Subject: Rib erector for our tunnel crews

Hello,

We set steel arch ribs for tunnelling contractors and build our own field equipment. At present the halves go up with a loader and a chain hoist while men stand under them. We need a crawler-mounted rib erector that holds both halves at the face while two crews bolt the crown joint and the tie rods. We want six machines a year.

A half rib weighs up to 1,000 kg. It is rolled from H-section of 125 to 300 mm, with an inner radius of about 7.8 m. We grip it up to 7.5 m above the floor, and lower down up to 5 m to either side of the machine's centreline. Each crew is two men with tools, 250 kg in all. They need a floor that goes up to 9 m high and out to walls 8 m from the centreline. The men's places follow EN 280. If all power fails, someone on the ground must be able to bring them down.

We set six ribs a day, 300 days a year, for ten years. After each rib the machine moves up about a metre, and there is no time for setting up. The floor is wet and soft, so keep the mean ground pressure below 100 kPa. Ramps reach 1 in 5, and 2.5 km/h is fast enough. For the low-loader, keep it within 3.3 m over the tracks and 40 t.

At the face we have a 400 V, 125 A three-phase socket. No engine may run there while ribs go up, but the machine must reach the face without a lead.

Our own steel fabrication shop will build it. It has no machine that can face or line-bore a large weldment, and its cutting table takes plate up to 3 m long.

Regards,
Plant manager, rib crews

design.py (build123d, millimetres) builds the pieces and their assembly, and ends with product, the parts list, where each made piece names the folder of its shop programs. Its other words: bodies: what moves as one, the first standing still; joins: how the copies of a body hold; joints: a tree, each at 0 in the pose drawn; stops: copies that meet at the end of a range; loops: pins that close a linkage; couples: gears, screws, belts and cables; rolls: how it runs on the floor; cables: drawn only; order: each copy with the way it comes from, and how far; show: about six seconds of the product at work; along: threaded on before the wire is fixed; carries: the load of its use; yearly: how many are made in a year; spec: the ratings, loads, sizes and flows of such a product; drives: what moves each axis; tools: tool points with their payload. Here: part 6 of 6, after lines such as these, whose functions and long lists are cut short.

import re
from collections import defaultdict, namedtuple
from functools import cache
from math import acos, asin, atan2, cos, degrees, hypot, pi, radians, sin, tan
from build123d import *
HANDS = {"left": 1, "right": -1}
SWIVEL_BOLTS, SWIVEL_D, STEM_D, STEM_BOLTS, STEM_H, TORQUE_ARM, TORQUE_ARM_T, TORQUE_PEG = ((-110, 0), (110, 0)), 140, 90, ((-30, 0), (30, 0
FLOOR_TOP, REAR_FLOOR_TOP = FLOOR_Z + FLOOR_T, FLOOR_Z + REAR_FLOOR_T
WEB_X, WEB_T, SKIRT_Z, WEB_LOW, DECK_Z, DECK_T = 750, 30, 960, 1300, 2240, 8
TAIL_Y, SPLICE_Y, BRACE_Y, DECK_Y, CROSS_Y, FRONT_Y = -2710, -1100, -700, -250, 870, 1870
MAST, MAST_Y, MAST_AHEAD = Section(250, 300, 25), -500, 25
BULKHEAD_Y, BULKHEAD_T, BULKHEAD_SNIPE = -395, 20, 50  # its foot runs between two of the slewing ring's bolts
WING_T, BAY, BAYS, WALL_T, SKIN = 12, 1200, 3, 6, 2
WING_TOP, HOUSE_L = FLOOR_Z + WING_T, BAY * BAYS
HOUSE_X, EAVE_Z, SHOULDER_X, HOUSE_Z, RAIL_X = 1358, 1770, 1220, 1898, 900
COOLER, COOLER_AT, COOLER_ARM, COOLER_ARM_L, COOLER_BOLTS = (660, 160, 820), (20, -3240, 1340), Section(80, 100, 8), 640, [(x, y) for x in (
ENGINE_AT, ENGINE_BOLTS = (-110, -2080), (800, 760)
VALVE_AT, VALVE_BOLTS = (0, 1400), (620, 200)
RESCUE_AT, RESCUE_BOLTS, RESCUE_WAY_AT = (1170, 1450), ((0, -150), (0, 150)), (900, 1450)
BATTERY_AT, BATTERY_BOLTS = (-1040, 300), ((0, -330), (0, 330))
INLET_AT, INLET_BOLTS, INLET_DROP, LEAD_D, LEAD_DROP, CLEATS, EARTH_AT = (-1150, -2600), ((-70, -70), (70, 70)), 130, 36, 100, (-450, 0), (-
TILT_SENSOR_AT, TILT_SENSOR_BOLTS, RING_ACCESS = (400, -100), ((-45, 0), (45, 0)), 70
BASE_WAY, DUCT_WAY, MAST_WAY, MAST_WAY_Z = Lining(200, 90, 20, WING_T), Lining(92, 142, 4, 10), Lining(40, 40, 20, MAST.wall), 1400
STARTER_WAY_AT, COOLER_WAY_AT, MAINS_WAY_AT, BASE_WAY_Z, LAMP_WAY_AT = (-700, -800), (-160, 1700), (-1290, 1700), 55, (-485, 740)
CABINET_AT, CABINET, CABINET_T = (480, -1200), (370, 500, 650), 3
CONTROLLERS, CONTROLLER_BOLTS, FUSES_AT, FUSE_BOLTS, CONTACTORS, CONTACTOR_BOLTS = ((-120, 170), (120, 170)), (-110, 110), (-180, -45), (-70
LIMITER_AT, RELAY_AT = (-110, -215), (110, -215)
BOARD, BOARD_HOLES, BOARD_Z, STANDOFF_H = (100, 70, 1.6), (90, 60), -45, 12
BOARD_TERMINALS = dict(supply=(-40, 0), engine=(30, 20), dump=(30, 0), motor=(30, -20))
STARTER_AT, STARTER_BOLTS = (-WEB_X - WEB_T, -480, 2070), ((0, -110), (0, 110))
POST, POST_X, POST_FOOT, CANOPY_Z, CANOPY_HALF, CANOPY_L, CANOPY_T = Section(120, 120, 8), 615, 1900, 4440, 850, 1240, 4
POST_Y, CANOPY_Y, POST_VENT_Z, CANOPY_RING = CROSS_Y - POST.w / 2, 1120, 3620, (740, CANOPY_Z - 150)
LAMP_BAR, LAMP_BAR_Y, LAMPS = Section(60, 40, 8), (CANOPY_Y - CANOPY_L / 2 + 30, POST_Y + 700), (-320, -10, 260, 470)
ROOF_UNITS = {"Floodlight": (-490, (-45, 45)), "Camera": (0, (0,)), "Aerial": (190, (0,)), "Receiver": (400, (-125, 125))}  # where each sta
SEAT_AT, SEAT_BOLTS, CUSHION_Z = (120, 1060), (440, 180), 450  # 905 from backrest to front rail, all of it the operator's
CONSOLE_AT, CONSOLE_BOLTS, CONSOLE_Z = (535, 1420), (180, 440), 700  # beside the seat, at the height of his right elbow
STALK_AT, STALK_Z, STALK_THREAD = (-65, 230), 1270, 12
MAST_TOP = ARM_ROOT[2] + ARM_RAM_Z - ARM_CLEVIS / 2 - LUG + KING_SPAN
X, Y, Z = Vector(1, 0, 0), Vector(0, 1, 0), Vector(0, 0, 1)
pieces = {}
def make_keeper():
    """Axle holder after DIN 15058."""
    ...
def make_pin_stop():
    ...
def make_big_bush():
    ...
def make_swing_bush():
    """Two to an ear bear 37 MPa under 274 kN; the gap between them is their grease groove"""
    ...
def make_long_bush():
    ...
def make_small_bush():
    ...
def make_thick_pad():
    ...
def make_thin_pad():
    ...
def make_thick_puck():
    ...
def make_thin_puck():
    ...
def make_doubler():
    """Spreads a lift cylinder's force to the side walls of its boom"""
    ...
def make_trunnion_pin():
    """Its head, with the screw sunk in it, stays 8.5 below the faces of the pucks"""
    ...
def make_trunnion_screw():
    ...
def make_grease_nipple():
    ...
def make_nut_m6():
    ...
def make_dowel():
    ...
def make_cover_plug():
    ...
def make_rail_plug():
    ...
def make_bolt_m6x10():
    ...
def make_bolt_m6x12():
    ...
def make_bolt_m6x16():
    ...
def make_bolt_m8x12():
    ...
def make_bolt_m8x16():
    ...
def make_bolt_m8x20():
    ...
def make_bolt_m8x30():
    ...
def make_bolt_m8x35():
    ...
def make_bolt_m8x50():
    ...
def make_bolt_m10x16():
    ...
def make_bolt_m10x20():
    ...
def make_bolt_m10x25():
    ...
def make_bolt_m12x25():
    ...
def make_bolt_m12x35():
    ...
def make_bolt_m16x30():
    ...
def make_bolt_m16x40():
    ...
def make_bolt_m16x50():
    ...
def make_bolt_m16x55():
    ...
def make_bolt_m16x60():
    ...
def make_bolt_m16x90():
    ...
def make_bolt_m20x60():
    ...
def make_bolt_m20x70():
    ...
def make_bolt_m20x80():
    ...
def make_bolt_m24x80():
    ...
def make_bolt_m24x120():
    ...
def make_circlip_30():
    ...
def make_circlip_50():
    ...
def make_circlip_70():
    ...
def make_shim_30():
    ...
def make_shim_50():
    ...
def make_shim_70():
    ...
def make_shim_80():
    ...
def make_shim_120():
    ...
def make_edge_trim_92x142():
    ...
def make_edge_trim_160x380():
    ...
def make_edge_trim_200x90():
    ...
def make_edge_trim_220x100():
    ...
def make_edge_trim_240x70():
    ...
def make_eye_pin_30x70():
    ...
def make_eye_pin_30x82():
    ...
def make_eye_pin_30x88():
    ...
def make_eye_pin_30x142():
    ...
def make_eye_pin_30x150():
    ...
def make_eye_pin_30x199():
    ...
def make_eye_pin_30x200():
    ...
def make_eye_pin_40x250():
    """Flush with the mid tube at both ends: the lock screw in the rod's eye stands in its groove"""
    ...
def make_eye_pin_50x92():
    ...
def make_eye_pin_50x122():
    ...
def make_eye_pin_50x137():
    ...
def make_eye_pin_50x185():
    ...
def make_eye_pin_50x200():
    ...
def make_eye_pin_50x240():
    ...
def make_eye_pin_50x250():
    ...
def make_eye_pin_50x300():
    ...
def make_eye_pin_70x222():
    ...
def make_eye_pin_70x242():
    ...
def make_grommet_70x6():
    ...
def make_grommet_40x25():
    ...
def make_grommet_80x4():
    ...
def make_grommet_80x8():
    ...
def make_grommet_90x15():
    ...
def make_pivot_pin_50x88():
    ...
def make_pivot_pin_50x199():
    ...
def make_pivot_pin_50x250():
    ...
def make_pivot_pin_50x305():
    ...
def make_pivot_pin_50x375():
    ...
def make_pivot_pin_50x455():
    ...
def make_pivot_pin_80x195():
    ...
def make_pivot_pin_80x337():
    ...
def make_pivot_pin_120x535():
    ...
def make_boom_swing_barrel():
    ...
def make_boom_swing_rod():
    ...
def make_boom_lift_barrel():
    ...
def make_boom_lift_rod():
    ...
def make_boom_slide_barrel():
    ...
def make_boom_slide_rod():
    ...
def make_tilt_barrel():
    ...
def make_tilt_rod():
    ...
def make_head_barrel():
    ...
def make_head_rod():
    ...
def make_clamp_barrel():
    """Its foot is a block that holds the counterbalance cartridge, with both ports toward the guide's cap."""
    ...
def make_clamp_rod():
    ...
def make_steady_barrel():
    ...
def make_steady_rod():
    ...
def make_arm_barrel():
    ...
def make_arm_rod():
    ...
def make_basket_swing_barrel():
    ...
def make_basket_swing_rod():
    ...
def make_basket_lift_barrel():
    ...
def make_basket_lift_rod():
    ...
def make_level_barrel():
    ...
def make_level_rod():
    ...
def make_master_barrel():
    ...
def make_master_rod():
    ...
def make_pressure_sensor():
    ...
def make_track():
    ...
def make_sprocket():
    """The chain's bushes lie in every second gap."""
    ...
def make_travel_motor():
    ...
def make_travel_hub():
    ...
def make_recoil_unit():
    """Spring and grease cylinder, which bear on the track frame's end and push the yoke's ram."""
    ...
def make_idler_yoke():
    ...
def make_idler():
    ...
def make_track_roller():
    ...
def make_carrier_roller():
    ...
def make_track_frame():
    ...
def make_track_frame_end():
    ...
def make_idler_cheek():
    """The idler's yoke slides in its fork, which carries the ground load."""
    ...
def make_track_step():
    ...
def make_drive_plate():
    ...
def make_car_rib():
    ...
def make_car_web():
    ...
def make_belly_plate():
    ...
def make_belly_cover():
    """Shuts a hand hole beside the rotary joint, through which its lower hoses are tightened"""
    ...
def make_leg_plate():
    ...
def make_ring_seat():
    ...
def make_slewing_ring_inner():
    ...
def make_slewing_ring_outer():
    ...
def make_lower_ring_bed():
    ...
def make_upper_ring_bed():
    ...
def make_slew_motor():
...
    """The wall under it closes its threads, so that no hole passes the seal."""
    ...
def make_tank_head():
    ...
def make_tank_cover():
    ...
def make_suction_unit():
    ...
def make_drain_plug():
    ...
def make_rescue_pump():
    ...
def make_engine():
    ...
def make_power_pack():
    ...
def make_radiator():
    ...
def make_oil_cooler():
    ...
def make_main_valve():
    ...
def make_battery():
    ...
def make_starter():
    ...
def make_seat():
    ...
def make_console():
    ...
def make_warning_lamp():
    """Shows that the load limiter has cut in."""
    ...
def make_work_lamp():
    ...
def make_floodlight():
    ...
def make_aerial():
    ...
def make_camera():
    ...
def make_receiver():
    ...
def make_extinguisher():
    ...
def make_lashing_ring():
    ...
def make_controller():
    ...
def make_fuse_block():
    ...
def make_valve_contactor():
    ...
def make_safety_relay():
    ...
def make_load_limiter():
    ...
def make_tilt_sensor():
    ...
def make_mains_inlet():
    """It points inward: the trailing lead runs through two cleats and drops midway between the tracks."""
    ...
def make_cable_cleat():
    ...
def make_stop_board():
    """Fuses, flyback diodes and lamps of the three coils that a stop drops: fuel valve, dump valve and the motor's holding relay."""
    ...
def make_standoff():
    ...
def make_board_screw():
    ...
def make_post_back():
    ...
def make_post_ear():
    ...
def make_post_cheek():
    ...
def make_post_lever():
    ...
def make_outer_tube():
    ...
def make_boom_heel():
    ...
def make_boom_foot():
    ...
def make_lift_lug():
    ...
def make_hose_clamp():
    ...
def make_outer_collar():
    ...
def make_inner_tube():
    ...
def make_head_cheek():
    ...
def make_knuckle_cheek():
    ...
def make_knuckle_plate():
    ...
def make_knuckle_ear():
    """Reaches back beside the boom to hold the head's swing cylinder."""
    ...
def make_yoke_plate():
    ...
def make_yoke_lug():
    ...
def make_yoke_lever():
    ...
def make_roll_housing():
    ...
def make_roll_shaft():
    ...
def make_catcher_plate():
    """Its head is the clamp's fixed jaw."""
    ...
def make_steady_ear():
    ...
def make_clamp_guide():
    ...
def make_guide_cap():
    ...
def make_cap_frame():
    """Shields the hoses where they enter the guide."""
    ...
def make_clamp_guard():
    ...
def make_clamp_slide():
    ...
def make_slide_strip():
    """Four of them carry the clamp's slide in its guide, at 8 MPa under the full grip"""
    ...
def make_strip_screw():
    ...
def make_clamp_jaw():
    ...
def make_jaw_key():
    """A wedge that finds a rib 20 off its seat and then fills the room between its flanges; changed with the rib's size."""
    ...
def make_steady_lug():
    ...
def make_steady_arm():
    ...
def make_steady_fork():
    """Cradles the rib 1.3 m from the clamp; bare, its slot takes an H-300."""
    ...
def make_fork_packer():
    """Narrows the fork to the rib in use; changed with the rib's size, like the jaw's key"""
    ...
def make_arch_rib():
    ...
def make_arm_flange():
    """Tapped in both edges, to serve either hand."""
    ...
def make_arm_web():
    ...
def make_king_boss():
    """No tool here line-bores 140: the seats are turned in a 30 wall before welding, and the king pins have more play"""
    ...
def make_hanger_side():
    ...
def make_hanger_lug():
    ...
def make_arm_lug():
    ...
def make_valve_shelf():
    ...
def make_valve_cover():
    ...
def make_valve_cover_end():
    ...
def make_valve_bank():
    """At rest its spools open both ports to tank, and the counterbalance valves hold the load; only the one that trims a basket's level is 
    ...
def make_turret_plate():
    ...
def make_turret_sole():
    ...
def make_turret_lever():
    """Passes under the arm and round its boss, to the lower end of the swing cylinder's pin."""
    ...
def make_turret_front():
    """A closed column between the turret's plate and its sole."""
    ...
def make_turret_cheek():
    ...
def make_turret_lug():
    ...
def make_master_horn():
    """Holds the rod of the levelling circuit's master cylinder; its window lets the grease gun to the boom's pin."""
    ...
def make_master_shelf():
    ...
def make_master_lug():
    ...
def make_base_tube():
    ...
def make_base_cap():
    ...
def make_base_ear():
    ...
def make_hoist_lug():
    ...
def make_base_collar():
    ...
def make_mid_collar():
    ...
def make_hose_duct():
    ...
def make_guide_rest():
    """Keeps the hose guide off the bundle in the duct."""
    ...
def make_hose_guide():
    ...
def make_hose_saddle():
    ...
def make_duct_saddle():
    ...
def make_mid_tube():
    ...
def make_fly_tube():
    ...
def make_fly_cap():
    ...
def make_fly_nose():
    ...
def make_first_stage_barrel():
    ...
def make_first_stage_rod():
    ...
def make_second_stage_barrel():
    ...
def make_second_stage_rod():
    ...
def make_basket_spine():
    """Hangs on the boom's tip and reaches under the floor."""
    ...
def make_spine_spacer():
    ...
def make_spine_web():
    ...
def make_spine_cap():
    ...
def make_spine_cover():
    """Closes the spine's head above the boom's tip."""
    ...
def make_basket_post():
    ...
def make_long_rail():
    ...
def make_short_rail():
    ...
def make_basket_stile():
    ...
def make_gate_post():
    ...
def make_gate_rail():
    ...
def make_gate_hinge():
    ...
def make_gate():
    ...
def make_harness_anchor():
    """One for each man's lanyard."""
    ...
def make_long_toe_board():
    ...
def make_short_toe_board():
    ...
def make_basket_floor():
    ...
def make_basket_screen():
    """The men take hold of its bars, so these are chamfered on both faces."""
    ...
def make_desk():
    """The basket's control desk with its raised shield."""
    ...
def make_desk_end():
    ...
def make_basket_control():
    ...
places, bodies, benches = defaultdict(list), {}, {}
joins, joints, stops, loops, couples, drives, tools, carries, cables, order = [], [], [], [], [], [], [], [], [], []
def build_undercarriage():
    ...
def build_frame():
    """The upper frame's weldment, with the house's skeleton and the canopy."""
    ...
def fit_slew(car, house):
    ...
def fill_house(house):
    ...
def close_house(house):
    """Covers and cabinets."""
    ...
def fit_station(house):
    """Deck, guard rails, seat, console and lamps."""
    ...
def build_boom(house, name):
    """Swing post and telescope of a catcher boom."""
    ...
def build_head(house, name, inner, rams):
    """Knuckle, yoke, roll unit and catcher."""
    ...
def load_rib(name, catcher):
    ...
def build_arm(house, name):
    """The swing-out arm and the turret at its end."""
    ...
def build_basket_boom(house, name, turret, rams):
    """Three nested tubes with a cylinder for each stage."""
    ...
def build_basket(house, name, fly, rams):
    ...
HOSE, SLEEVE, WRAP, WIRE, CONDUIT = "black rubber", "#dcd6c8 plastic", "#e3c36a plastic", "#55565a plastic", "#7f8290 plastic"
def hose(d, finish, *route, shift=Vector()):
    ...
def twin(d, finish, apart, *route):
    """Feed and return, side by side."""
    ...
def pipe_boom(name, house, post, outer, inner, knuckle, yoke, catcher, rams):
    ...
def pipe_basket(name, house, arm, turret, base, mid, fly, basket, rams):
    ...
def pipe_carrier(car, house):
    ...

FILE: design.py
def wire_carrier(house):
    (roof_x, roof_y), (wall_x, wall_z), side = STARTER_WAY_AT, MAINS_WAY_AT, STARTER_AT[0] - 10
    from_starter = lambda x, z, y=0: ((side, roof_y + y, z), (roof_x + x + 10, roof_y + y, z - 90), (roof_x + x, roof_y + y, HOUSE_Z), (roof_x + x, roof_y + y - 10, 1810))
    # 400 V
    mains = [(-950, -950, 1700), (-1250, -1250, 1690), *[(wall_x, y, wall_z) for y in (-1550, -1750, TAIL_Y + 150, TAIL_Y - 30)], (-1370, -2820, 1660), (-1440, -2800, 1500), (-1440, -2790, 1060), (-1350, -2660, 870)]
    inlet = Vector(INLET_AT[0] - 65, INLET_AT[1], 900)
    hose(LEAD_D, WIRE, house, *from_starter(-50, 2100), *mains, inlet)
    for v in (-18, 18):  # one cable to the windings' beginnings, and one to their ends
        hose(30, WIRE, house, *from_starter(5, 2220, v), (-520 + v, -950 + v, 1700), (-130 + 2 * v, -1090 + v, 1630), (-80 + 2 * v, -1260, 1620))
    hose(12, "#8db030 plastic", house, (side, roof_y + 30, 1990), (roof_x - 60, roof_y + 32, 1950), (roof_x - 65, roof_y + 32, HOUSE_Z), (roof_x - 80, roof_y + 32, 1830), (-830, -700, 1790), (side - 8, *EARTH_AT))  # earth
    # 24 V
    battery = (BATTERY_AT[0] + 95, BATTERY_AT[1] - 200, WING_TOP + 260)
    twin(18, WIRE, X, house, (BATTERY_AT[0], BATTERY_AT[1] - 200, 1280), (-1060, -200, 1340), (-1000, -1300, 1360), (-700, -1680, 1360), (-110, -1760, 1350), (-110, -1870, 1350))
    hose(14, WIRE, house, *from_starter(80, 2400), (-600, -400, 1680), (-640, 0, 1600), (-800, 60, 1520), battery)
    slot = CABINET_AT[0] + 120
    panel = lambda at, high, dx=0, dy=0: Vector(CABINET_AT[0] + high, CABINET_AT[1] + at[0] + dx, HOUSE_Z + WALL_T + CABINET[2] / 2 + at[1] + dy)
    board = {key: panel(at, 24, 2.5, BOARD_Z) for key, at in BOARD_TERMINALS.items()}
    plugs = [panel(at, 38, 30, -115) for at in CONTROLLERS]
    fuses, switched = [[panel(FUSES_AT, 42, dx, dy) for dy in range(-45, 46, 18)] for dx in (-20, 20)]
    coils, feeds, outputs = [[panel(at, 62, 0, dy) for at in CONTACTORS] for dy in (-18, 0, 18)]
    relay, limiter = [panel(RELAY_AT, 77, 0, dy) for dy in range(-45, 46, 18)], [panel(LIMITER_AT, 52, dx) for dx in range(-50, 51, 25)]
    down = lambda spot, x=0: (spot, (slot + x - 20, spot.Y, spot.Z - 30), (slot + x, 0.8 * spot.Y + 0.2 * CABINET_AT[1], HOUSE_Z), (slot + x - 60, spot.Y + 150, 1780))
    hose(14, WIRE, house, *down(fuses[0], 30), (-300, -800, 1740), (-600, 0, 1650), (-800, 100, 1560), battery)
    for a, b in ((fuses[2], relay[2]), (fuses[3], feeds[0]), (fuses[4], plugs[0]), (fuses[5], limiter[0]), (limiter[3], plugs[0]), (limiter[4], relay[3]), plugs, *zip(relay[4:], coils),
                 (outputs[0], feeds[1]), (outputs[1], switched[5]), (switched[4], plugs[1]), (switched[3], board["supply"])):
        hose(8, WIRE, house, a, (slot - 10, 0.8 * a.Y + 0.2 * b.Y, a.Z - 20), (slot - 10, 0.2 * a.Y + 0.8 * b.Y, b.Z - 20), b)
    hose(8, WIRE, house, *down(board["motor"]), (-500, -860, 1770), *from_starter(50, 2310)[::-1])
    hose(8, WIRE, house, *down(limiter[1], 10), (250, -960, 1760), (-560, -1020, 1770), *[Vector(spot) + Vector(-20, 10, 16) for spot in mains[:-1]], Vector(mains[-1]) + Vector(-15, 30, 20), inlet + Vector(0, 25, 25))  # the inlet's pilot contact
    dump, engine = Vector(VALVE_AT[0] + 240, VALVE_AT[1] + 60, FLOOR_TOP + 250), Vector(ENGINE_AT[0] + 290, ENGINE_AT[1] + 260, REAR_FLOOR_TOP + 600)
    hose(8, WIRE, house, *down(board["dump"], 15), (510, -200, 1680), (420, CROSS_Y, 1420), dump + Vector(60, -40, 120), dump)
    for x, spot in ((-40, board["engine"]), (40, plugs[0])):  # fuel valve; start and speed by CAN
        hose(10, WIRE, house, *down(spot, 50)[:3], (slot - 40, -1420, 1770 + x / 2), engine + Vector(x + 60, 220, 60), engine + X * x)
    hose(10, SLEEVE, house, (COOLER_AT[0] - COOLER[0] / 2, -3320, 2120), (-420, -3150, 2030), (-560, -2830, 1790), (-380, -2800, 1700), (-262, TAIL_Y, 1700), (-280, -2600, 1760),  # the cooler's thermostat
         (-300, -2400, 1690), (-300, ENGINE_AT[1] - 210, 1660))
    for h, spot in zip(HANDS.values(), switched):  # up the mast to the arms' conduits
        mast_y = MAST_Y + MAST_AHEAD
        hose(20, WIRE, house, *down(spot, 45 + 10 * h), (160 - h * 250, -850, 1560), (-h * 330, mast_y - 130, MAST_WAY_Z), (-h * 210, mast_y, MAST_WAY_Z), (-h * 105, mast_y, MAST_WAY_Z),
             (-h * 30, mast_y, MAST_WAY_Z + 90), (-h * 40, mast_y, MAST_WAY_Z + 300), (-h * 45, mast_y, MAST_TOP - 200))
    hose(8, WIRE, house, *down(relay[0], 40), (610, BULKHEAD_Y, 1700), (700, 330, 1560), (800, 500, 1500), (830, 750, 1490), (895, TAIL_Y + HOUSE_L - 50, 1475), (RESCUE_WAY_AT[0] + 8, TAIL_Y + HOUSE_L, RESCUE_WAY_AT[1] + 20),  # the stop button at the rescue pump
         (RESCUE_WAY_AT[0] + 25, TAIL_Y + HOUSE_L + 50, 1475), (RESCUE_AT[0] - 90, TAIL_Y + HOUSE_L + 45, 1520))
    stand, chair = Vector(*CONSOLE_AT, DECK_Z + DECK_T), Vector(*SEAT_AT, DECK_Z + DECK_T)
    to_console = [Vector(470, BULKHEAD_Y, 1840), Vector(110, CROSS_Y - 150, 2030), Vector(150, CROSS_Y + 200, 2080), stand + Vector(-90, -90, -130), stand - Z * 50, stand]
    for u, spot in ((-14, relay[1]), (0, fuses[1]), (14, plugs[0])):  # stop loop with reset, lamps' supply and CAN to the console
        hose(12, WIRE, house, *down(spot, u + 20), *[point + Vector(u, 4, u * (point.Z < DECK_Z)) for point in to_console])
    hose(10, WIRE, house, *from_starter(50, 2355, 28), (-520, BULKHEAD_Y, 1790), (-100, 300, 2000), *[point + Vector(-14, 22) for point in to_console[1:]])  # selector, start and stop of the motor
    hose(6, WIRE, house, chair, chair + Vector(10, 10, -50), stand + Vector(-60, -10, -50), stand - X * 28)  # seat switch
    stalk = stand + Vector(STALK_AT) + Y * 20
    hose(6, WIRE, house, stalk + Z * CONSOLE_Z, stalk + Z * STALK_Z)  # warning lamp
    hose(20, WIRE, house, *down(plugs[1]), (480, -200, 1650), (380, CROSS_Y, 1380), (250, 1240, 1170))
    sensor = Vector(*TILT_SENSOR_AT, FLOOR_TOP + 41)
    hose(8, WIRE, house, *down(limiter[2], 40), (560, BULKHEAD_Y, 1610), (440, -170, 1420), sensor + Z * 100, sensor)
    hose(8, WIRE, house, sensor, sensor + Vector(-100, 0, 70), (20, -5, FLOOR_TOP + STEM_H + 80), (0, 0, FLOOR_TOP + STEM_H))  # on to the slew encoder
    deck, lamp, edge, flood = LAMP_WAY_AT, (LAMP_BAR_Y[1] + 40, CANOPY_Z - 100), LAMP_BAR_Y[0], ROOF_UNITS["Floodlight"][0]
    for a, b in zip(LAMPS, LAMPS[1:]):
        hose(10, WIRE, house, (a + 30, *lamp), ((a + b) / 2, lamp[0] - 70, lamp[1] - 20), (b - 30, *lamp))
    on_roof = lambda x, y, z: (x, edge + y, CANOPY_Z + z)
    for route in (((flood + 185, 40, 60), (-200, 0, 20), (-50, -75, 20)), ((50, -75, 20), (120, 10, 15), (178, 60, 30)), ((202, 60, 30), (250, 70, 15), (295, 60, 30))):
        hose(8, SLEEVE, house, *(on_roof(*spot) for spot in route))
    for x, end in ((-14, [on_roof(flood + 60, -100, -90), on_roof(flood + 20, -70, 130), on_roof(flood, 60, 150)]),
                   (14, [(deck[0] + 14, POST_Y + 100, CANOPY_Z - 90), (deck[0] + 30, lamp[0] - 250, lamp[1]), (LAMPS[0] - 40, lamp[0] - 70, lamp[1]), (LAMPS[0] - 30, *lamp)])):
        hose(16, SLEEVE, house, stand + Vector(x, -16), stand + Vector(x, -20, -50), stand + Vector(x - 50, -150 - x, -100), (x - 20, 1020 - x, 2130), (x - 130, CROSS_Y, 2050),
             (deck[0] + 100, deck[1], 2070), (deck[0] + x, deck[1], DECK_Z), (deck[0] + x - 30, deck[1], 3100), (deck[0] + x, deck[1], 4100), *end)


def lay_out():
    car = build_undercarriage()
    house = build_frame()
    fit_slew(car, house)
    fill_house(house)
    catchers = {}
    for name in HANDS:
        post, outer, inner, rams = build_boom(house, name)
        knuckle, yoke, catcher = build_head(house, name, inner, rams)
        pipe_boom(name, house, post, outer, inner, knuckle, yoke, catcher, rams)
        catchers[name] = catcher
    close_house(house)
    fit_station(house)
    pipe_carrier(car, house)
    wire_carrier(house)
    for name in HANDS:
        arm, turret, rams = build_arm(house, name)
        base, mid, fly = build_basket_boom(house, name, turret, rams)
        basket = build_basket(house, name, fly, rams)
        pipe_basket(name, house, arm, turret, base, mid, fly, basket, rams)
    for name in HANDS:
        load_rib(name, catchers[name])
    order.extend(car.steps)


if __name__ == "__main__":
    lay_out()
    assembly = Compound(children=[
        *[place * make_keeper() for place in places["Keeper"]],  # Keeper
        *[place * make_pin_stop() for place in places["Pin stop"]],  # Pin stop
        *[place * make_big_bush() for place in places["Big bush"]],  # Big bush
        *[place * make_swing_bush() for place in places["Swing bush"]],  # Swing bush
        *[place * make_long_bush() for place in places["Long bush"]],  # Long bush
        *[place * make_small_bush() for place in places["Small bush"]],  # Small bush
        *[place * make_thick_pad() for place in places["Thick pad"]],  # Thick pad
        *[place * make_thin_pad() for place in places["Thin pad"]],  # Thin pad
        *[place * make_thick_puck() for place in places["Thick puck"]],  # Thick puck
        *[place * make_thin_puck() for place in places["Thin puck"]],  # Thin puck
        *[place * make_doubler() for place in places["Doubler"]],  # Doubler
        *[place * make_trunnion_pin() for place in places["Trunnion pin"]],  # Trunnion pin
        *[place * make_trunnion_screw() for place in places["Trunnion screw"]],  # Trunnion screw
        *[place * make_grease_nipple() for place in places["Grease nipple"]],  # Grease nipple
        *[place * make_nut_m6() for place in places["Nut M6"]],  # Nut M6
        *[place * make_dowel() for place in places["Dowel"]],  # Dowel
        *[place * make_cover_plug() for place in places["Cover plug"]],  # Cover plug
        *[place * make_rail_plug() for place in places["Rail plug"]],  # Rail plug
        *[place * make_bolt_m6x10() for place in places["Bolt M6x10"]],  # Bolt M6x10
        *[place * make_bolt_m6x12() for place in places["Bolt M6x12"]],  # Bolt M6x12
        *[place * make_bolt_m6x16() for place in places["Bolt M6x16"]],  # Bolt M6x16
        *[place * make_bolt_m8x12() for place in places["Bolt M8x12"]],  # Bolt M8x12
        *[place * make_bolt_m8x16() for place in places["Bolt M8x16"]],  # Bolt M8x16
        *[place * make_bolt_m8x20() for place in places["Bolt M8x20"]],  # Bolt M8x20
        *[place * make_bolt_m8x30() for place in places["Bolt M8x30"]],  # Bolt M8x30
        *[place * make_bolt_m8x35() for place in places["Bolt M8x35"]],  # Bolt M8x35
        *[place * make_bolt_m8x50() for place in places["Bolt M8x50"]],  # Bolt M8x50
        *[place * make_bolt_m10x16() for place in places["Bolt M10x16"]],  # Bolt M10x16
        *[place * make_bolt_m10x20() for place in places["Bolt M10x20"]],  # Bolt M10x20
        *[place * make_bolt_m10x25() for place in places["Bolt M10x25"]],  # Bolt M10x25
        *[place * make_bolt_m12x25() for place in places["Bolt M12x25"]],  # Bolt M12x25
        *[place * make_bolt_m12x35() for place in places["Bolt M12x35"]],  # Bolt M12x35
        *[place * make_bolt_m16x30() for place in places["Bolt M16x30"]],  # Bolt M16x30
        *[place * make_bolt_m16x40() for place in places["Bolt M16x40"]],  # Bolt M16x40
        *[place * make_bolt_m16x50() for place in places["Bolt M16x50"]],  # Bolt M16x50
        *[place * make_bolt_m16x55() for place in places["Bolt M16x55"]],  # Bolt M16x55
        *[place * make_bolt_m16x60() for place in places["Bolt M16x60"]],  # Bolt M16x60
        *[place * make_bolt_m16x90() for place in places["Bolt M16x90"]],  # Bolt M16x90
        *[place * make_bolt_m20x60() for place in places["Bolt M20x60"]],  # Bolt M20x60
        *[place * make_bolt_m20x70() for place in places["Bolt M20x70"]],  # Bolt M20x70
        *[place * make_bolt_m20x80() for place in places["Bolt M20x80"]],  # Bolt M20x80
        *[place * make_bolt_m24x80() for place in places["Bolt M24x80"]],  # Bolt M24x80
        *[place * make_bolt_m24x120() for place in places["Bolt M24x120"]],  # Bolt M24x120
        *[place * make_circlip_30() for place in places["Circlip 30"]],  # Circlip 30
        *[place * make_circlip_50() for place in places["Circlip 50"]],  # Circlip 50
        *[place * make_circlip_70() for place in places["Circlip 70"]],  # Circlip 70
        *[place * make_shim_30() for place in places["Shim 30"]],  # Shim 30
        *[place * make_shim_50() for place in places["Shim 50"]],  # Shim 50
        *[place * make_shim_70() for place in places["Shim 70"]],  # Shim 70
        *[place * make_shim_80() for place in places["Shim 80"]],  # Shim 80
        *[place * make_shim_120() for place in places["Shim 120"]],  # Shim 120
        *[place * make_edge_trim_92x142() for place in places["Edge trim 92x142"]],  # Edge trim 92x142
        *[place * make_edge_trim_160x380() for place in places["Edge trim 160x380"]],  # Edge trim 160x380
        *[place * make_edge_trim_200x90() for place in places["Edge trim 200x90"]],  # Edge trim 200x90
        *[place * make_edge_trim_220x100() for place in places["Edge trim 220x100"]],  # Edge trim 220x100
        *[place * make_edge_trim_240x70() for place in places["Edge trim 240x70"]],  # Edge trim 240x70
        *[place * make_eye_pin_30x70() for place in places["Eye pin 30x70"]],  # Eye pin 30x70
        *[place * make_eye_pin_30x82() for place in places["Eye pin 30x82"]],  # Eye pin 30x82
        *[place * make_eye_pin_30x88() for place in places["Eye pin 30x88"]],  # Eye pin 30x88
        *[place * make_eye_pin_30x142() for place in places["Eye pin 30x142"]],  # Eye pin 30x142
        *[place * make_eye_pin_30x150() for place in places["Eye pin 30x150"]],  # Eye pin 30x150
        *[place * make_eye_pin_30x199() for place in places["Eye pin 30x199"]],  # Eye pin 30x199
        *[place * make_eye_pin_30x200() for place in places["Eye pin 30x200"]],  # Eye pin 30x200
        *[place * make_eye_pin_40x250() for place in places["Eye pin 40x250"]],  # Eye pin 40x250
        *[place * make_eye_pin_50x92() for place in places["Eye pin 50x92"]],  # Eye pin 50x92
        *[place * make_eye_pin_50x122() for place in places["Eye pin 50x122"]],  # Eye pin 50x122
        *[place * make_eye_pin_50x137() for place in places["Eye pin 50x137"]],  # Eye pin 50x137
        *[place * make_eye_pin_50x185() for place in places["Eye pin 50x185"]],  # Eye pin 50x185
        *[place * make_eye_pin_50x200() for place in places["Eye pin 50x200"]],  # Eye pin 50x200
        *[place * make_eye_pin_50x240() for place in places["Eye pin 50x240"]],  # Eye pin 50x240
        *[place * make_eye_pin_50x250() for place in places["Eye pin 50x250"]],  # Eye pin 50x250
        *[place * make_eye_pin_50x300() for place in places["Eye pin 50x300"]],  # Eye pin 50x300
        *[place * make_eye_pin_70x222() for place in places["Eye pin 70x222"]],  # Eye pin 70x222
        *[place * make_eye_pin_70x242() for place in places["Eye pin 70x242"]],  # Eye pin 70x242
        *[place * make_grommet_70x6() for place in places["Grommet 70x6"]],  # Grommet 70x6
        *[place * make_grommet_40x25() for place in places["Grommet 40x25"]],  # Grommet 40x25
        *[place * make_grommet_80x4() for place in places["Grommet 80x4"]],  # Grommet 80x4
        *[place * make_grommet_80x8() for place in places["Grommet 80x8"]],  # Grommet 80x8
        *[place * make_grommet_90x15() for place in places["Grommet 90x15"]],  # Grommet 90x15
        *[place * make_pivot_pin_50x88() for place in places["Pivot pin 50x88"]],  # Pivot pin 50x88
        *[place * make_pivot_pin_50x199() for place in places["Pivot pin 50x199"]],  # Pivot pin 50x199
        *[place * make_pivot_pin_50x250() for place in places["Pivot pin 50x250"]],  # Pivot pin 50x250
        *[place * make_pivot_pin_50x305() for place in places["Pivot pin 50x305"]],  # Pivot pin 50x305
        *[place * make_pivot_pin_50x375() for place in places["Pivot pin 50x375"]],  # Pivot pin 50x375
        *[place * make_pivot_pin_50x455() for place in places["Pivot pin 50x455"]],  # Pivot pin 50x455
        *[place * make_pivot_pin_80x195() for place in places["Pivot pin 80x195"]],  # Pivot pin 80x195
        *[place * make_pivot_pin_80x337() for place in places["Pivot pin 80x337"]],  # Pivot pin 80x337
        *[place * make_pivot_pin_120x535() for place in places["Pivot pin 120x535"]],  # Pivot pin 120x535
        *[place * make_boom_swing_barrel() for place in places["Boom swing barrel"]],  # Boom swing barrel
        *[place * make_boom_swing_rod() for place in places["Boom swing rod"]],  # Boom swing rod
        *[place * make_boom_lift_barrel() for place in places["Boom lift barrel"]],  # Boom lift barrel
        *[place * make_boom_lift_rod() for place in places["Boom lift rod"]],  # Boom lift rod
        *[place * make_boom_slide_barrel() for place in places["Boom slide barrel"]],  # Boom slide barrel
        *[place * make_boom_slide_rod() for place in places["Boom slide rod"]],  # Boom slide rod
        *[place * make_tilt_barrel() for place in places["Tilt barrel"]],  # Tilt barrel
        *[place * make_tilt_rod() for place in places["Tilt rod"]],  # Tilt rod
        *[place * make_head_barrel() for place in places["Head barrel"]],  # Head barrel
        *[place * make_head_rod() for place in places["Head rod"]],  # Head rod
        *[place * make_clamp_barrel() for place in places["Clamp barrel"]],  # Clamp barrel
        *[place * make_clamp_rod() for place in places["Clamp rod"]],  # Clamp rod
        *[place * make_steady_barrel() for place in places["Steady barrel"]],  # Steady barrel
        *[place * make_steady_rod() for place in places["Steady rod"]],  # Steady rod
        *[place * make_arm_barrel() for place in places["Arm barrel"]],  # Arm barrel
        *[place * make_arm_rod() for place in places["Arm rod"]],  # Arm rod
        *[place * make_basket_swing_barrel() for place in places["Basket swing barrel"]],  # Basket swing barrel
        *[place * make_basket_swing_rod() for place in places["Basket swing rod"]],  # Basket swing rod
        *[place * make_basket_lift_barrel() for place in places["Basket lift barrel"]],  # Basket lift barrel
        *[place * make_basket_lift_rod() for place in places["Basket lift rod"]],  # Basket lift rod
        *[place * make_level_barrel() for place in places["Level barrel"]],  # Level barrel
        *[place * make_level_rod() for place in places["Level rod"]],  # Level rod
        *[place * make_master_barrel() for place in places["Master barrel"]],  # Master barrel
        *[place * make_master_rod() for place in places["Master rod"]],  # Master rod
        *[place * make_pressure_sensor() for place in places["Pressure sensor"]],  # Pressure sensor
        *[place * make_track() for place in places["Track"]],  # Track
        *[place * make_sprocket() for place in places["Sprocket"]],  # Sprocket
        *[place * make_travel_motor() for place in places["Travel motor"]],  # Travel motor
        *[place * make_travel_hub() for place in places["Travel hub"]],  # Travel hub
        *[place * make_recoil_unit() for place in places["Recoil unit"]],  # Recoil unit
        *[place * make_idler_yoke() for place in places["Idler yoke"]],  # Idler yoke
        *[place * make_idler() for place in places["Idler"]],  # Idler
        *[place * make_track_roller() for place in places["Track roller"]],  # Track roller
        *[place * make_carrier_roller() for place in places["Carrier roller"]],  # Carrier roller
        *[place * make_track_frame() for place in places["Track frame"]],  # Track frame
        *[place * make_track_frame_end() for place in places["Track frame end"]],  # Track frame end
        *[place * make_idler_cheek() for place in places["Idler cheek"]],  # Idler cheek
        *[place * make_track_step() for place in places["Track step"]],  # Track step
        *[place * make_drive_plate() for place in places["Drive plate"]],  # Drive plate
        *[place * make_car_rib() for place in places["Car rib"]],  # Car rib
        *[place * make_car_web() for place in places["Car web"]],  # Car web
        *[place * make_belly_plate() for place in places["Belly plate"]],  # Belly plate
        *[place * make_belly_cover() for place in places["Belly cover"]],  # Belly cover
        *[place * make_leg_plate() for place in places["Leg plate"]],  # Leg plate
        *[place * make_ring_seat() for place in places["Ring seat"]],  # Ring seat
        *[place * make_slewing_ring_inner() for place in places["Slewing ring inner"]],  # Slewing ring inner
        *[place * make_slewing_ring_outer() for place in places["Slewing ring outer"]],  # Slewing ring outer
        *[place * make_lower_ring_bed() for place in places["Lower ring bed"]],  # Lower ring bed
        *[place * make_upper_ring_bed() for place in places["Upper ring bed"]],  # Upper ring bed
        *[place * make_slew_motor() for place in places["Slew motor"]],  # Slew motor
        *[place * make_slew_pinion() for place in places["Slew pinion"]],  # Slew pinion
        *[place * make_swivel_body() for place in places["Swivel body"]],  # Swivel body
        *[place * make_swivel_stem() for place in places["Swivel stem"]],  # Swivel stem
        *[place * make_torque_arm() for place in places["Torque arm"]],  # Torque arm
        *[place * make_torque_peg() for place in places["Torque peg"]],  # Torque peg
        *[place * make_front_floor() for place in places["Front floor"]],  # Front floor
        *[place * make_rear_floor() for place in places["Rear floor"]],  # Rear floor
        *[place * make_front_web() for place in places["Front web"]],  # Front web
        *[place * make_rear_web() for place in places["Rear web"]],  # Rear web
        *[place * make_front_plate() for place in places["Front plate"]],  # Front plate
        *[place * make_cross_plate() for place in places["Cross plate"]],  # Cross plate
        *[place * make_tail_plate() for place in places["Tail plate"]],  # Tail plate
        *[place * make_mast() for place in places["Mast"]],  # Mast
        *[place * make_mast_brace() for place in places["Mast brace"]],  # Mast brace
        *[place * make_mast_bulkhead() for place in places["Mast bulkhead"]],  # Mast bulkhead
        *[place * make_mast_plate() for place in places["Mast plate"]],  # Mast plate
        *[place * make_mast_shelf() for place in places["Mast shelf"]],  # Mast shelf
        *[place * make_mast_rib() for place in places["Mast rib"]],  # Mast rib
        *[place * make_mast_lug() for place in places["Mast lug"]],  # Mast lug
        *[place * make_boom_lug() for place in places["Boom lug"]],  # Boom lug
        *[place * make_swing_lug() for place in places["Swing lug"]],  # Swing lug
        *[place * make_cooler_arm() for place in places["Cooler arm"]],  # Cooler arm
        *[place * make_counterweight() for place in places["Counterweight"]],  # Counterweight
        *[place * make_rear_wing() for place in places["Rear wing"]],  # Rear wing
        *[place * make_front_wing() for place in places["Front wing"]],  # Front wing
        *[place * make_outrigger() for place in places["Outrigger"]],  # Outrigger
        *[place * make_sill() for place in places["Sill"]],  # Sill
        *[place * make_left_top_rail() for place in places["Left top rail"]],  # Left top rail
        *[place * make_right_top_rail() for place in places["Right top rail"]],  # Right top rail
        *[place * make_house_post() for place in places["House post"]],  # House post
        *[place * make_rear_wall() for place in places["Rear wall"]],  # Rear wall
        *[place * make_wide_hatch() for place in places["Wide hatch"]],  # Wide hatch
        *[place * make_small_hatch() for place in places["Small hatch"]],  # Small hatch
        *[place * make_front_wall() for place in places["Front wall"]],  # Front wall
        *[place * make_pump_wall() for place in places["Pump wall"]],  # Pump wall
        *[place * make_gutter_strip() for place in places["Gutter strip"]],  # Gutter strip
        *[place * make_side_cover() for place in places["Side cover"]],  # Side cover
        *[place * make_grille_cover() for place in places["Grille cover"]],  # Grille cover
        *[place * make_air_baffle() for place in places["Air baffle"]],  # Air baffle
        *[place * make_air_seal() for place in places["Air seal"]],  # Air seal
        *[place * make_tread_plate() for place in places["Tread plate"]],  # Tread plate
        *[place * make_hood() for place in places["Hood"]],  # Hood
        *[place * make_hood_end() for place in places["Hood end"]],  # Hood end
        *[place * make_house_roof() for place in places["House roof"]],  # House roof
        *[place * make_cabinet() for place in places["Cabinet"]],  # Cabinet
        *[place * make_cabinet_frame() for place in places["Cabinet frame"]],  # Cabinet frame
        *[place * make_door_gasket() for place in places["Door gasket"]],  # Door gasket
        *[place * make_door_spacer() for place in places["Door spacer"]],  # Door spacer
        *[place * make_breather() for place in places["Breather"]],  # Breather
        *[place * make_cabinet_door() for place in places["Cabinet door"]],  # Cabinet door
        *[place * make_cabinet_top() for place in places["Cabinet top"]],  # Cabinet top
        *[place * make_grab_rail() for place in places["Grab rail"]],  # Grab rail
        *[place * make_rail_stay() for place in places["Rail stay"]],  # Rail stay
        *[place * make_hoop_rail() for place in places["Hoop rail"]],  # Hoop rail
        *[place * make_hoop_bar() for place in places["Hoop bar"]],  # Hoop bar
        *[place * make_step() for place in places["Step"]],  # Step
        *[place * make_deck_plate() for place in places["Deck plate"]],  # Deck plate
        *[place * make_station_plate() for place in places["Station plate"]],  # Station plate
        *[place * make_deck_post() for place in places["Deck post"]],  # Deck post
        *[place * make_front_rail() for place in places["Front rail"]],  # Front rail
        *[place * make_side_rail() for place in places["Side rail"]],  # Side rail
        *[place * make_corner_rail() for place in places["Corner rail"]],  # Corner rail
        *[place * make_back_rail() for place in places["Back rail"]],  # Back rail
        *[place * make_deck_toe_board() for place in places["Deck toe board"]],  # Deck toe board
        *[place * make_canopy_post() for place in places["Canopy post"]],  # Canopy post
        *[place * make_canopy_beam() for place in places["Canopy beam"]],  # Canopy beam
        *[place * make_lamp_bar() for place in places["Lamp bar"]],  # Lamp bar
        *[place * make_canopy() for place in places["Canopy"]],  # Canopy
        *[place * make_canopy_gusset() for place in places["Canopy gusset"]],  # Canopy gusset
        *[place * make_tank_floor() for place in places["Tank floor"]],  # Tank floor
        *[place * make_tank_side() for place in places["Tank side"]],  # Tank side
        *[place * make_tank_end() for place in places["Tank end"]],  # Tank end
        *[place * make_tank_baffle() for place in places["Tank baffle"]],  # Tank baffle
        *[place * make_tank_lid() for place in places["Tank lid"]],  # Tank lid
        *[place * make_filler_flange() for place in places["Filler flange"]],  # Filler flange
        *[place * make_tank_head() for place in places["Tank head"]],  # Tank head
        *[place * make_tank_cover() for place in places["Tank cover"]],  # Tank cover
        *[place * make_suction_unit() for place in places["Suction unit"]],  # Suction unit
        *[place * make_drain_plug() for place in places["Drain plug"]],  # Drain plug
        *[place * make_rescue_pump() for place in places["Rescue pump"]],  # Rescue pump
        *[place * make_engine() for place in places["Engine"]],  # Engine
        *[place * make_power_pack() for place in places["Power pack"]],  # Power pack
        *[place * make_radiator() for place in places["Radiator"]],  # Radiator
        *[place * make_oil_cooler() for place in places["Oil cooler"]],  # Oil cooler
        *[place * make_main_valve() for place in places["Main valve"]],  # Main valve
        *[place * make_battery() for place in places["Battery"]],  # Battery
        *[place * make_starter() for place in places["Starter"]],  # Starter
        *[place * make_seat() for place in places["Seat"]],  # Seat
        *[place * make_console() for place in places["Console"]],  # Console
        *[place * make_warning_lamp() for place in places["Warning lamp"]],  # Warning lamp
        *[place * make_work_lamp() for place in places["Work lamp"]],  # Work lamp
        *[place * make_floodlight() for place in places["Floodlight"]],  # Floodlight
        *[place * make_aerial() for place in places["Aerial"]],  # Aerial
        *[place * make_camera() for place in places["Camera"]],  # Camera
        *[place * make_receiver() for place in places["Receiver"]],  # Receiver
        *[place * make_extinguisher() for place in places["Extinguisher"]],  # Extinguisher
        *[place * make_lashing_ring() for place in places["Lashing ring"]],  # Lashing ring
        *[place * make_controller() for place in places["Controller"]],  # Controller
        *[place * make_fuse_block() for place in places["Fuse block"]],  # Fuse block
        *[place * make_valve_contactor() for place in places["Valve contactor"]],  # Valve contactor
        *[place * make_safety_relay() for place in places["Safety relay"]],  # Safety relay
        *[place * make_load_limiter() for place in places["Load limiter"]],  # Load limiter

        *[place * make_tilt_sensor() for place in places["Tilt sensor"]],  # Tilt sensor
        *[place * make_mains_inlet() for place in places["Mains inlet"]],  # Mains inlet
        *[place * make_cable_cleat() for place in places["Cable cleat"]],  # Cable cleat
        *[place * make_stop_board() for place in places["Stop board"]],  # Stop board
        *[place * make_standoff() for place in places["Standoff"]],  # Standoff
        *[place * make_board_screw() for place in places["Board screw"]],  # Board screw
        *[place * make_post_back() for place in places["Post back"]],  # Post back
        *[place * make_post_ear() for place in places["Post ear"]],  # Post ear
        *[place * make_post_cheek() for place in places["Post cheek"]],  # Post cheek
        *[place * make_post_lever() for place in places["Post lever"]],  # Post lever
        *[place * make_outer_tube() for place in places["Outer tube"]],  # Outer tube
        *[place * make_boom_heel() for place in places["Boom heel"]],  # Boom heel
        *[place * make_boom_foot() for place in places["Boom foot"]],  # Boom foot
        *[place * make_lift_lug() for place in places["Lift lug"]],  # Lift lug
        *[place * make_hose_clamp() for place in places["Hose clamp"]],  # Hose clamp
        *[place * make_outer_collar() for place in places["Outer collar"]],  # Outer collar
        *[place * make_inner_tube() for place in places["Inner tube"]],  # Inner tube
        *[place * make_head_cheek() for place in places["Head cheek"]],  # Head cheek
        *[place * make_knuckle_cheek() for place in places["Knuckle cheek"]],  # Knuckle cheek
        *[place * make_knuckle_plate() for place in places["Knuckle plate"]],  # Knuckle plate
        *[place * make_knuckle_ear() for place in places["Knuckle ear"]],  # Knuckle ear
        *[place * make_yoke_plate() for place in places["Yoke plate"]],  # Yoke plate
        *[place * make_yoke_lug() for place in places["Yoke lug"]],  # Yoke lug
        *[place * make_yoke_lever() for place in places["Yoke lever"]],  # Yoke lever
        *[place * make_roll_housing() for place in places["Roll housing"]],  # Roll housing
        *[place * make_roll_shaft() for place in places["Roll shaft"]],  # Roll shaft
        *[place * make_catcher_plate() for place in places["Catcher plate"]],  # Catcher plate
        *[place * make_steady_ear() for place in places["Steady ear"]],  # Steady ear
        *[place * make_clamp_guide() for place in places["Clamp guide"]],  # Clamp guide
        *[place * make_guide_cap() for place in places["Guide cap"]],  # Guide cap
        *[place * make_cap_frame() for place in places["Cap frame"]],  # Cap frame
        *[place * make_clamp_guard() for place in places["Clamp guard"]],  # Clamp guard
        *[place * make_clamp_slide() for place in places["Clamp slide"]],  # Clamp slide
        *[place * make_slide_strip() for place in places["Slide strip"]],  # Slide strip
        *[place * make_strip_screw() for place in places["Strip screw"]],  # Strip screw
        *[place * make_clamp_jaw() for place in places["Clamp jaw"]],  # Clamp jaw
        *[place * make_jaw_key() for place in places["Jaw key"]],  # Jaw key
        *[place * make_steady_lug() for place in places["Steady lug"]],  # Steady lug
        *[place * make_steady_arm() for place in places["Steady arm"]],  # Steady arm
        *[place * make_steady_fork() for place in places["Steady fork"]],  # Steady fork
        *[place * make_fork_packer() for place in places["Fork packer"]],  # Fork packer
        *[place * make_arch_rib() for place in places["Arch rib"]],  # Arch rib
        *[place * make_arm_flange() for place in places["Arm flange"]],  # Arm flange
        *[place * make_arm_web() for place in places["Arm web"]],  # Arm web
        *[place * make_king_boss() for place in places["King boss"]],  # King boss
        *[place * make_hanger_side() for place in places["Hanger side"]],  # Hanger side
        *[place * make_hanger_lug() for place in places["Hanger lug"]],  # Hanger lug
        *[place * make_arm_lug() for place in places["Arm lug"]],  # Arm lug
        *[place * make_valve_shelf() for place in places["Valve shelf"]],  # Valve shelf
        *[place * make_valve_cover() for place in places["Valve cover"]],  # Valve cover
        *[place * make_valve_cover_end() for place in places["Valve cover end"]],  # Valve cover end
        *[place * make_valve_bank() for place in places["Valve bank"]],  # Valve bank
        *[place * make_turret_plate() for place in places["Turret plate"]],  # Turret plate
        *[place * make_turret_sole() for place in places["Turret sole"]],  # Turret sole
        *[place * make_turret_lever() for place in places["Turret lever"]],  # Turret lever
        *[place * make_turret_front() for place in places["Turret front"]],  # Turret front
        *[place * make_turret_cheek() for place in places["Turret cheek"]],  # Turret cheek
        *[place * make_turret_lug() for place in places["Turret lug"]],  # Turret lug
        *[place * make_master_horn() for place in places["Master horn"]],  # Master horn
        *[place * make_master_shelf() for place in places["Master shelf"]],  # Master shelf
        *[place * make_master_lug() for place in places["Master lug"]],  # Master lug
        *[place * make_base_tube() for place in places["Base tube"]],  # Base tube
        *[place * make_base_cap() for place in places["Base cap"]],  # Base cap
        *[place * make_base_ear() for place in places["Base ear"]],  # Base ear
        *[place * make_hoist_lug() for place in places["Hoist lug"]],  # Hoist lug
        *[place * make_base_collar() for place in places["Base collar"]],  # Base collar
        *[place * make_mid_collar() for place in places["Mid collar"]],  # Mid collar
        *[place * make_hose_duct() for place in places["Hose duct"]],  # Hose duct
        *[place * make_guide_rest() for place in places["Guide rest"]],  # Guide rest
        *[place * make_hose_guide() for place in places["Hose guide"]],  # Hose guide
        *[place * make_hose_saddle() for place in places["Hose saddle"]],  # Hose saddle
        *[place * make_duct_saddle() for place in places["Duct saddle"]],  # Duct saddle
        *[place * make_mid_tube() for place in places["Mid tube"]],  # Mid tube
        *[place * make_fly_tube() for place in places["Fly tube"]],  # Fly tube
        *[place * make_fly_cap() for place in places["Fly cap"]],  # Fly cap
        *[place * make_fly_nose() for place in places["Fly nose"]],  # Fly nose
        *[place * make_first_stage_barrel() for place in places["First stage barrel"]],  # First stage barrel
        *[place * make_first_stage_rod() for place in places["First stage rod"]],  # First stage rod
        *[place * make_second_stage_barrel() for place in places["Second stage barrel"]],  # Second stage barrel
        *[place * make_second_stage_rod() for place in places["Second stage rod"]],  # Second stage rod
        *[place * make_basket_spine() for place in places["Basket spine"]],  # Basket spine
        *[place * make_spine_spacer() for place in places["Spine spacer"]],  # Spine spacer
        *[place * make_spine_web() for place in places["Spine web"]],  # Spine web
        *[place * make_spine_cap() for place in places["Spine cap"]],  # Spine cap
        *[place * make_spine_cover() for place in places["Spine cover"]],  # Spine cover
        *[place * make_basket_post() for place in places["Basket post"]],  # Basket post
        *[place * make_long_rail() for place in places["Long rail"]],  # Long rail
        *[place * make_short_rail() for place in places["Short rail"]],  # Short rail
        *[place * make_basket_stile() for place in places["Basket stile"]],  # Basket stile
        *[place * make_gate_post() for place in places["Gate post"]],  # Gate post
        *[place * make_gate_rail() for place in places["Gate rail"]],  # Gate rail
        *[place * make_gate_hinge() for place in places["Gate hinge"]],  # Gate hinge
        *[place * make_gate() for place in places["Gate"]],  # Gate
        *[place * make_harness_anchor() for place in places["Harness anchor"]],  # Harness anchor
        *[place * make_long_toe_board() for place in places["Long toe board"]],  # Long toe board
        *[place * make_short_toe_board() for place in places["Short toe board"]],  # Short toe board
        *[place * make_basket_floor() for place in places["Basket floor"]],  # Basket floor
        *[place * make_basket_screen() for place in places["Basket screen"]],  # Basket screen
        *[place * make_desk() for place in places["Desk"]],  # Desk
        *[place * make_desk_end() for place in places["Desk end"]],  # Desk end
        *[place * make_basket_control() for place in places["Basket control"]],  # Basket control
    ])

def boom_move(name, swing, lift, out, roll):
    """The head turns back as far as the boom turns, so that the rib stays square to the tunnel."""
    moves = {"boom swing": swing, "head swing": -swing, "boom lift": lift, "head tilt": -lift, "boom telescope": out, "catcher roll": roll}
    return {f"{name} {axis}": value for axis, value in moves.items()}


def basket_move(name, arm, swing, lift, first, second):
    moves = {"arm swing": arm, "basket swing": swing, "basket lift": lift, "basket first stage": first, "basket second stage": second}
    return {f"{name} {axis}": value for axis, value in moves.items()}


def in_turn(*steps):
    pose = {entry["joint"]: 0 for entry in drives if not entry["joint"].endswith(("track", "level"))}
    return [{"move": (pose := pose | move), "seconds": seconds} for seconds, move in steps]


SHOW = in_turn(
    (1.5, {**basket_move("left", -12, -2, -4, -900, -1400), **basket_move("right", 0, -3, 10, -1200, -1100), "roll": -800}),
    (1.5, {**boom_move("left", -14, -17, -1300, -10), **boom_move("right", -10, -17, -600, -14), "left arm swing": -30, "slew": -6}),
    (2, {**boom_move("left", 2, -1, 20, 3), **boom_move("right", 7, -2.5, 100, -1), "right steady": 9.5, "slew": 0, "roll": 0}),
    (1, {**boom_move("left", 0.6, -1, -60, 8), **boom_move("right", 3.9, -2.6, -130, -1)}),
    (1.5, {**basket_move("left", -2, 8, 13, -200, -300), **basket_move("right", 6, 10, -3, 300, 350)}),
    (0.5, {"left clamp": 120, "right clamp": 120, "left steady": -22, "right steady": -12}),
)

product = {
    "name": "Crawler rib erector with two catcher booms and two man baskets",
    "yearly": 6,
    "pieces": pieces,
    "bodies": bodies,
    "joins": joins,  # the weld beads are left undrawn: fillets with a throat of 0.7 of the thinner wall, lugs and ears welded through
    # The controllers keep the booms apart and off the station, swing the arms and the house only while the seat is taken, share 0.7 m/s at a basket among
    #   the axes that move together, and give the high travel range only with both baskets drawn in and down.
    # The load limiter weighs each boom by the pressures in its lift cylinder, and knows its place from the stroke, slew and tilt sensors. Above 110 % of a
    #   rated load or 2/3 of the tipping moment, or 15 degrees of slew while the inlet's pilot contact is shut, it lights the warning lamp and the controllers
    #   let pass only moves that lead back. If the move goes on, to 3/4 of the tipping moment or 20 degrees, its own two contacts open the stop channels,
    #   whatever a controller does. They close at standstill, and open again at any further rise.
    "joints": joints,
    "stops": stops,
    "loops": loops,
    "couples": couples,
    "drives": drives,
    "rolls": {"along": Y, "wheels": [["left track", "Sprocket-1"], ["right track", "Sprocket-2"]]},
    "tools": tools,
    "carries": carries,

    # Oil, 21 MPa: tank, suction strainer, engine pump (2 x 150 l/min) or motor pump (150 l/min), main valve, cooler, return filter, tank. The main valve
    #   works tracks (through the rotary joint), slew, cooler fan, boom swing, lift and telescope, and feeds the valve banks on heads and arms. The oil
    #   turns the cooler's fan, and the crankshaft the radiator's. The cases of both pumps and of the slew and travel motors drain straight to the tank.
    # Rescue, from the ground and without current: the hand pump's selector sends its oil to a shuttle valve on the rod side of either basket's lift cylinder
    #   (9 l for the whole stroke) or stages (5 l each). There it opens the counterbalance valve and draws the rod in; the piston side's oil goes to tank
    #   through the centred spool, and the master cylinder keeps the basket level.
    # 400 V, 100 A: inlet for the trailing lead, 4 x 35 mm2 to the starter cabinet with its 125 A breaker, and 35 mm2 to the frame's earth bolt. Two cables of
    #   4 x 25 mm2 (58 A each) take U1, V1, W1 and U2, V2, W2 to the 55 kW motor. The inlet's pilot contact has its own lead to the load limiter.
    # Motor: J4 feeds the starter's holding relay through the console's selector, stop button and start button, which the relay then bridges. A stop or a
    #   loss of mains drops it until start is pressed again. The diesel is cranked by the key, and only with the selector on diesel.
    # 24 V, 40 A: batteries, charged by the alternator or the starter cabinet's supply; to the engine's starter and the fuse block. Its live rail feeds
    #   safety relay (3 A), load limiter (3 A), the controllers' logic and the sensors (5 A), the console's lamps (20 A) and the valve contactors (40 A).
    # Switched 24 V, behind both valve contactors in series: the controllers' outputs (20 A), which drive the main valve's coils (1.2 A each) and feed the
    #   heads' valve banks by the 20 mm loom; each arm's valve bank (7.5 A) by its conduit; and the stop board (J1, 5 A), which holds the engine's fuel
    #   valve open (J2) and the dump valve shut (J3), and feeds the motor's start circuit (J4).
    # Engine, valve banks, sensors, limiter, console and basket controls are CAN nodes; a cylinder's sensor leads run with its hoses, and those of
    #   camera and radio with the floodlight's.
    # Stop: two channels from the safety relay through the limiter's contacts and the buttons of console, rescue pump and both baskets (four cores of conduit and bundle).
    #   An open or crossed channel drops both contactors: engine and motor stop, the oil goes to tank, and spring brakes and counterbalance valves hold
    #   every axis. Only the console's reset button restores the rail, and only if both mirror contacts have closed; it starts neither engine nor motor.
    "cables": cables,
    "order": order,  # each weldment is finished and painted before its bushes and linings go in, whatever their turn here
    "show": SHOW,
    "spec": {"grams": 33_000_000},
}
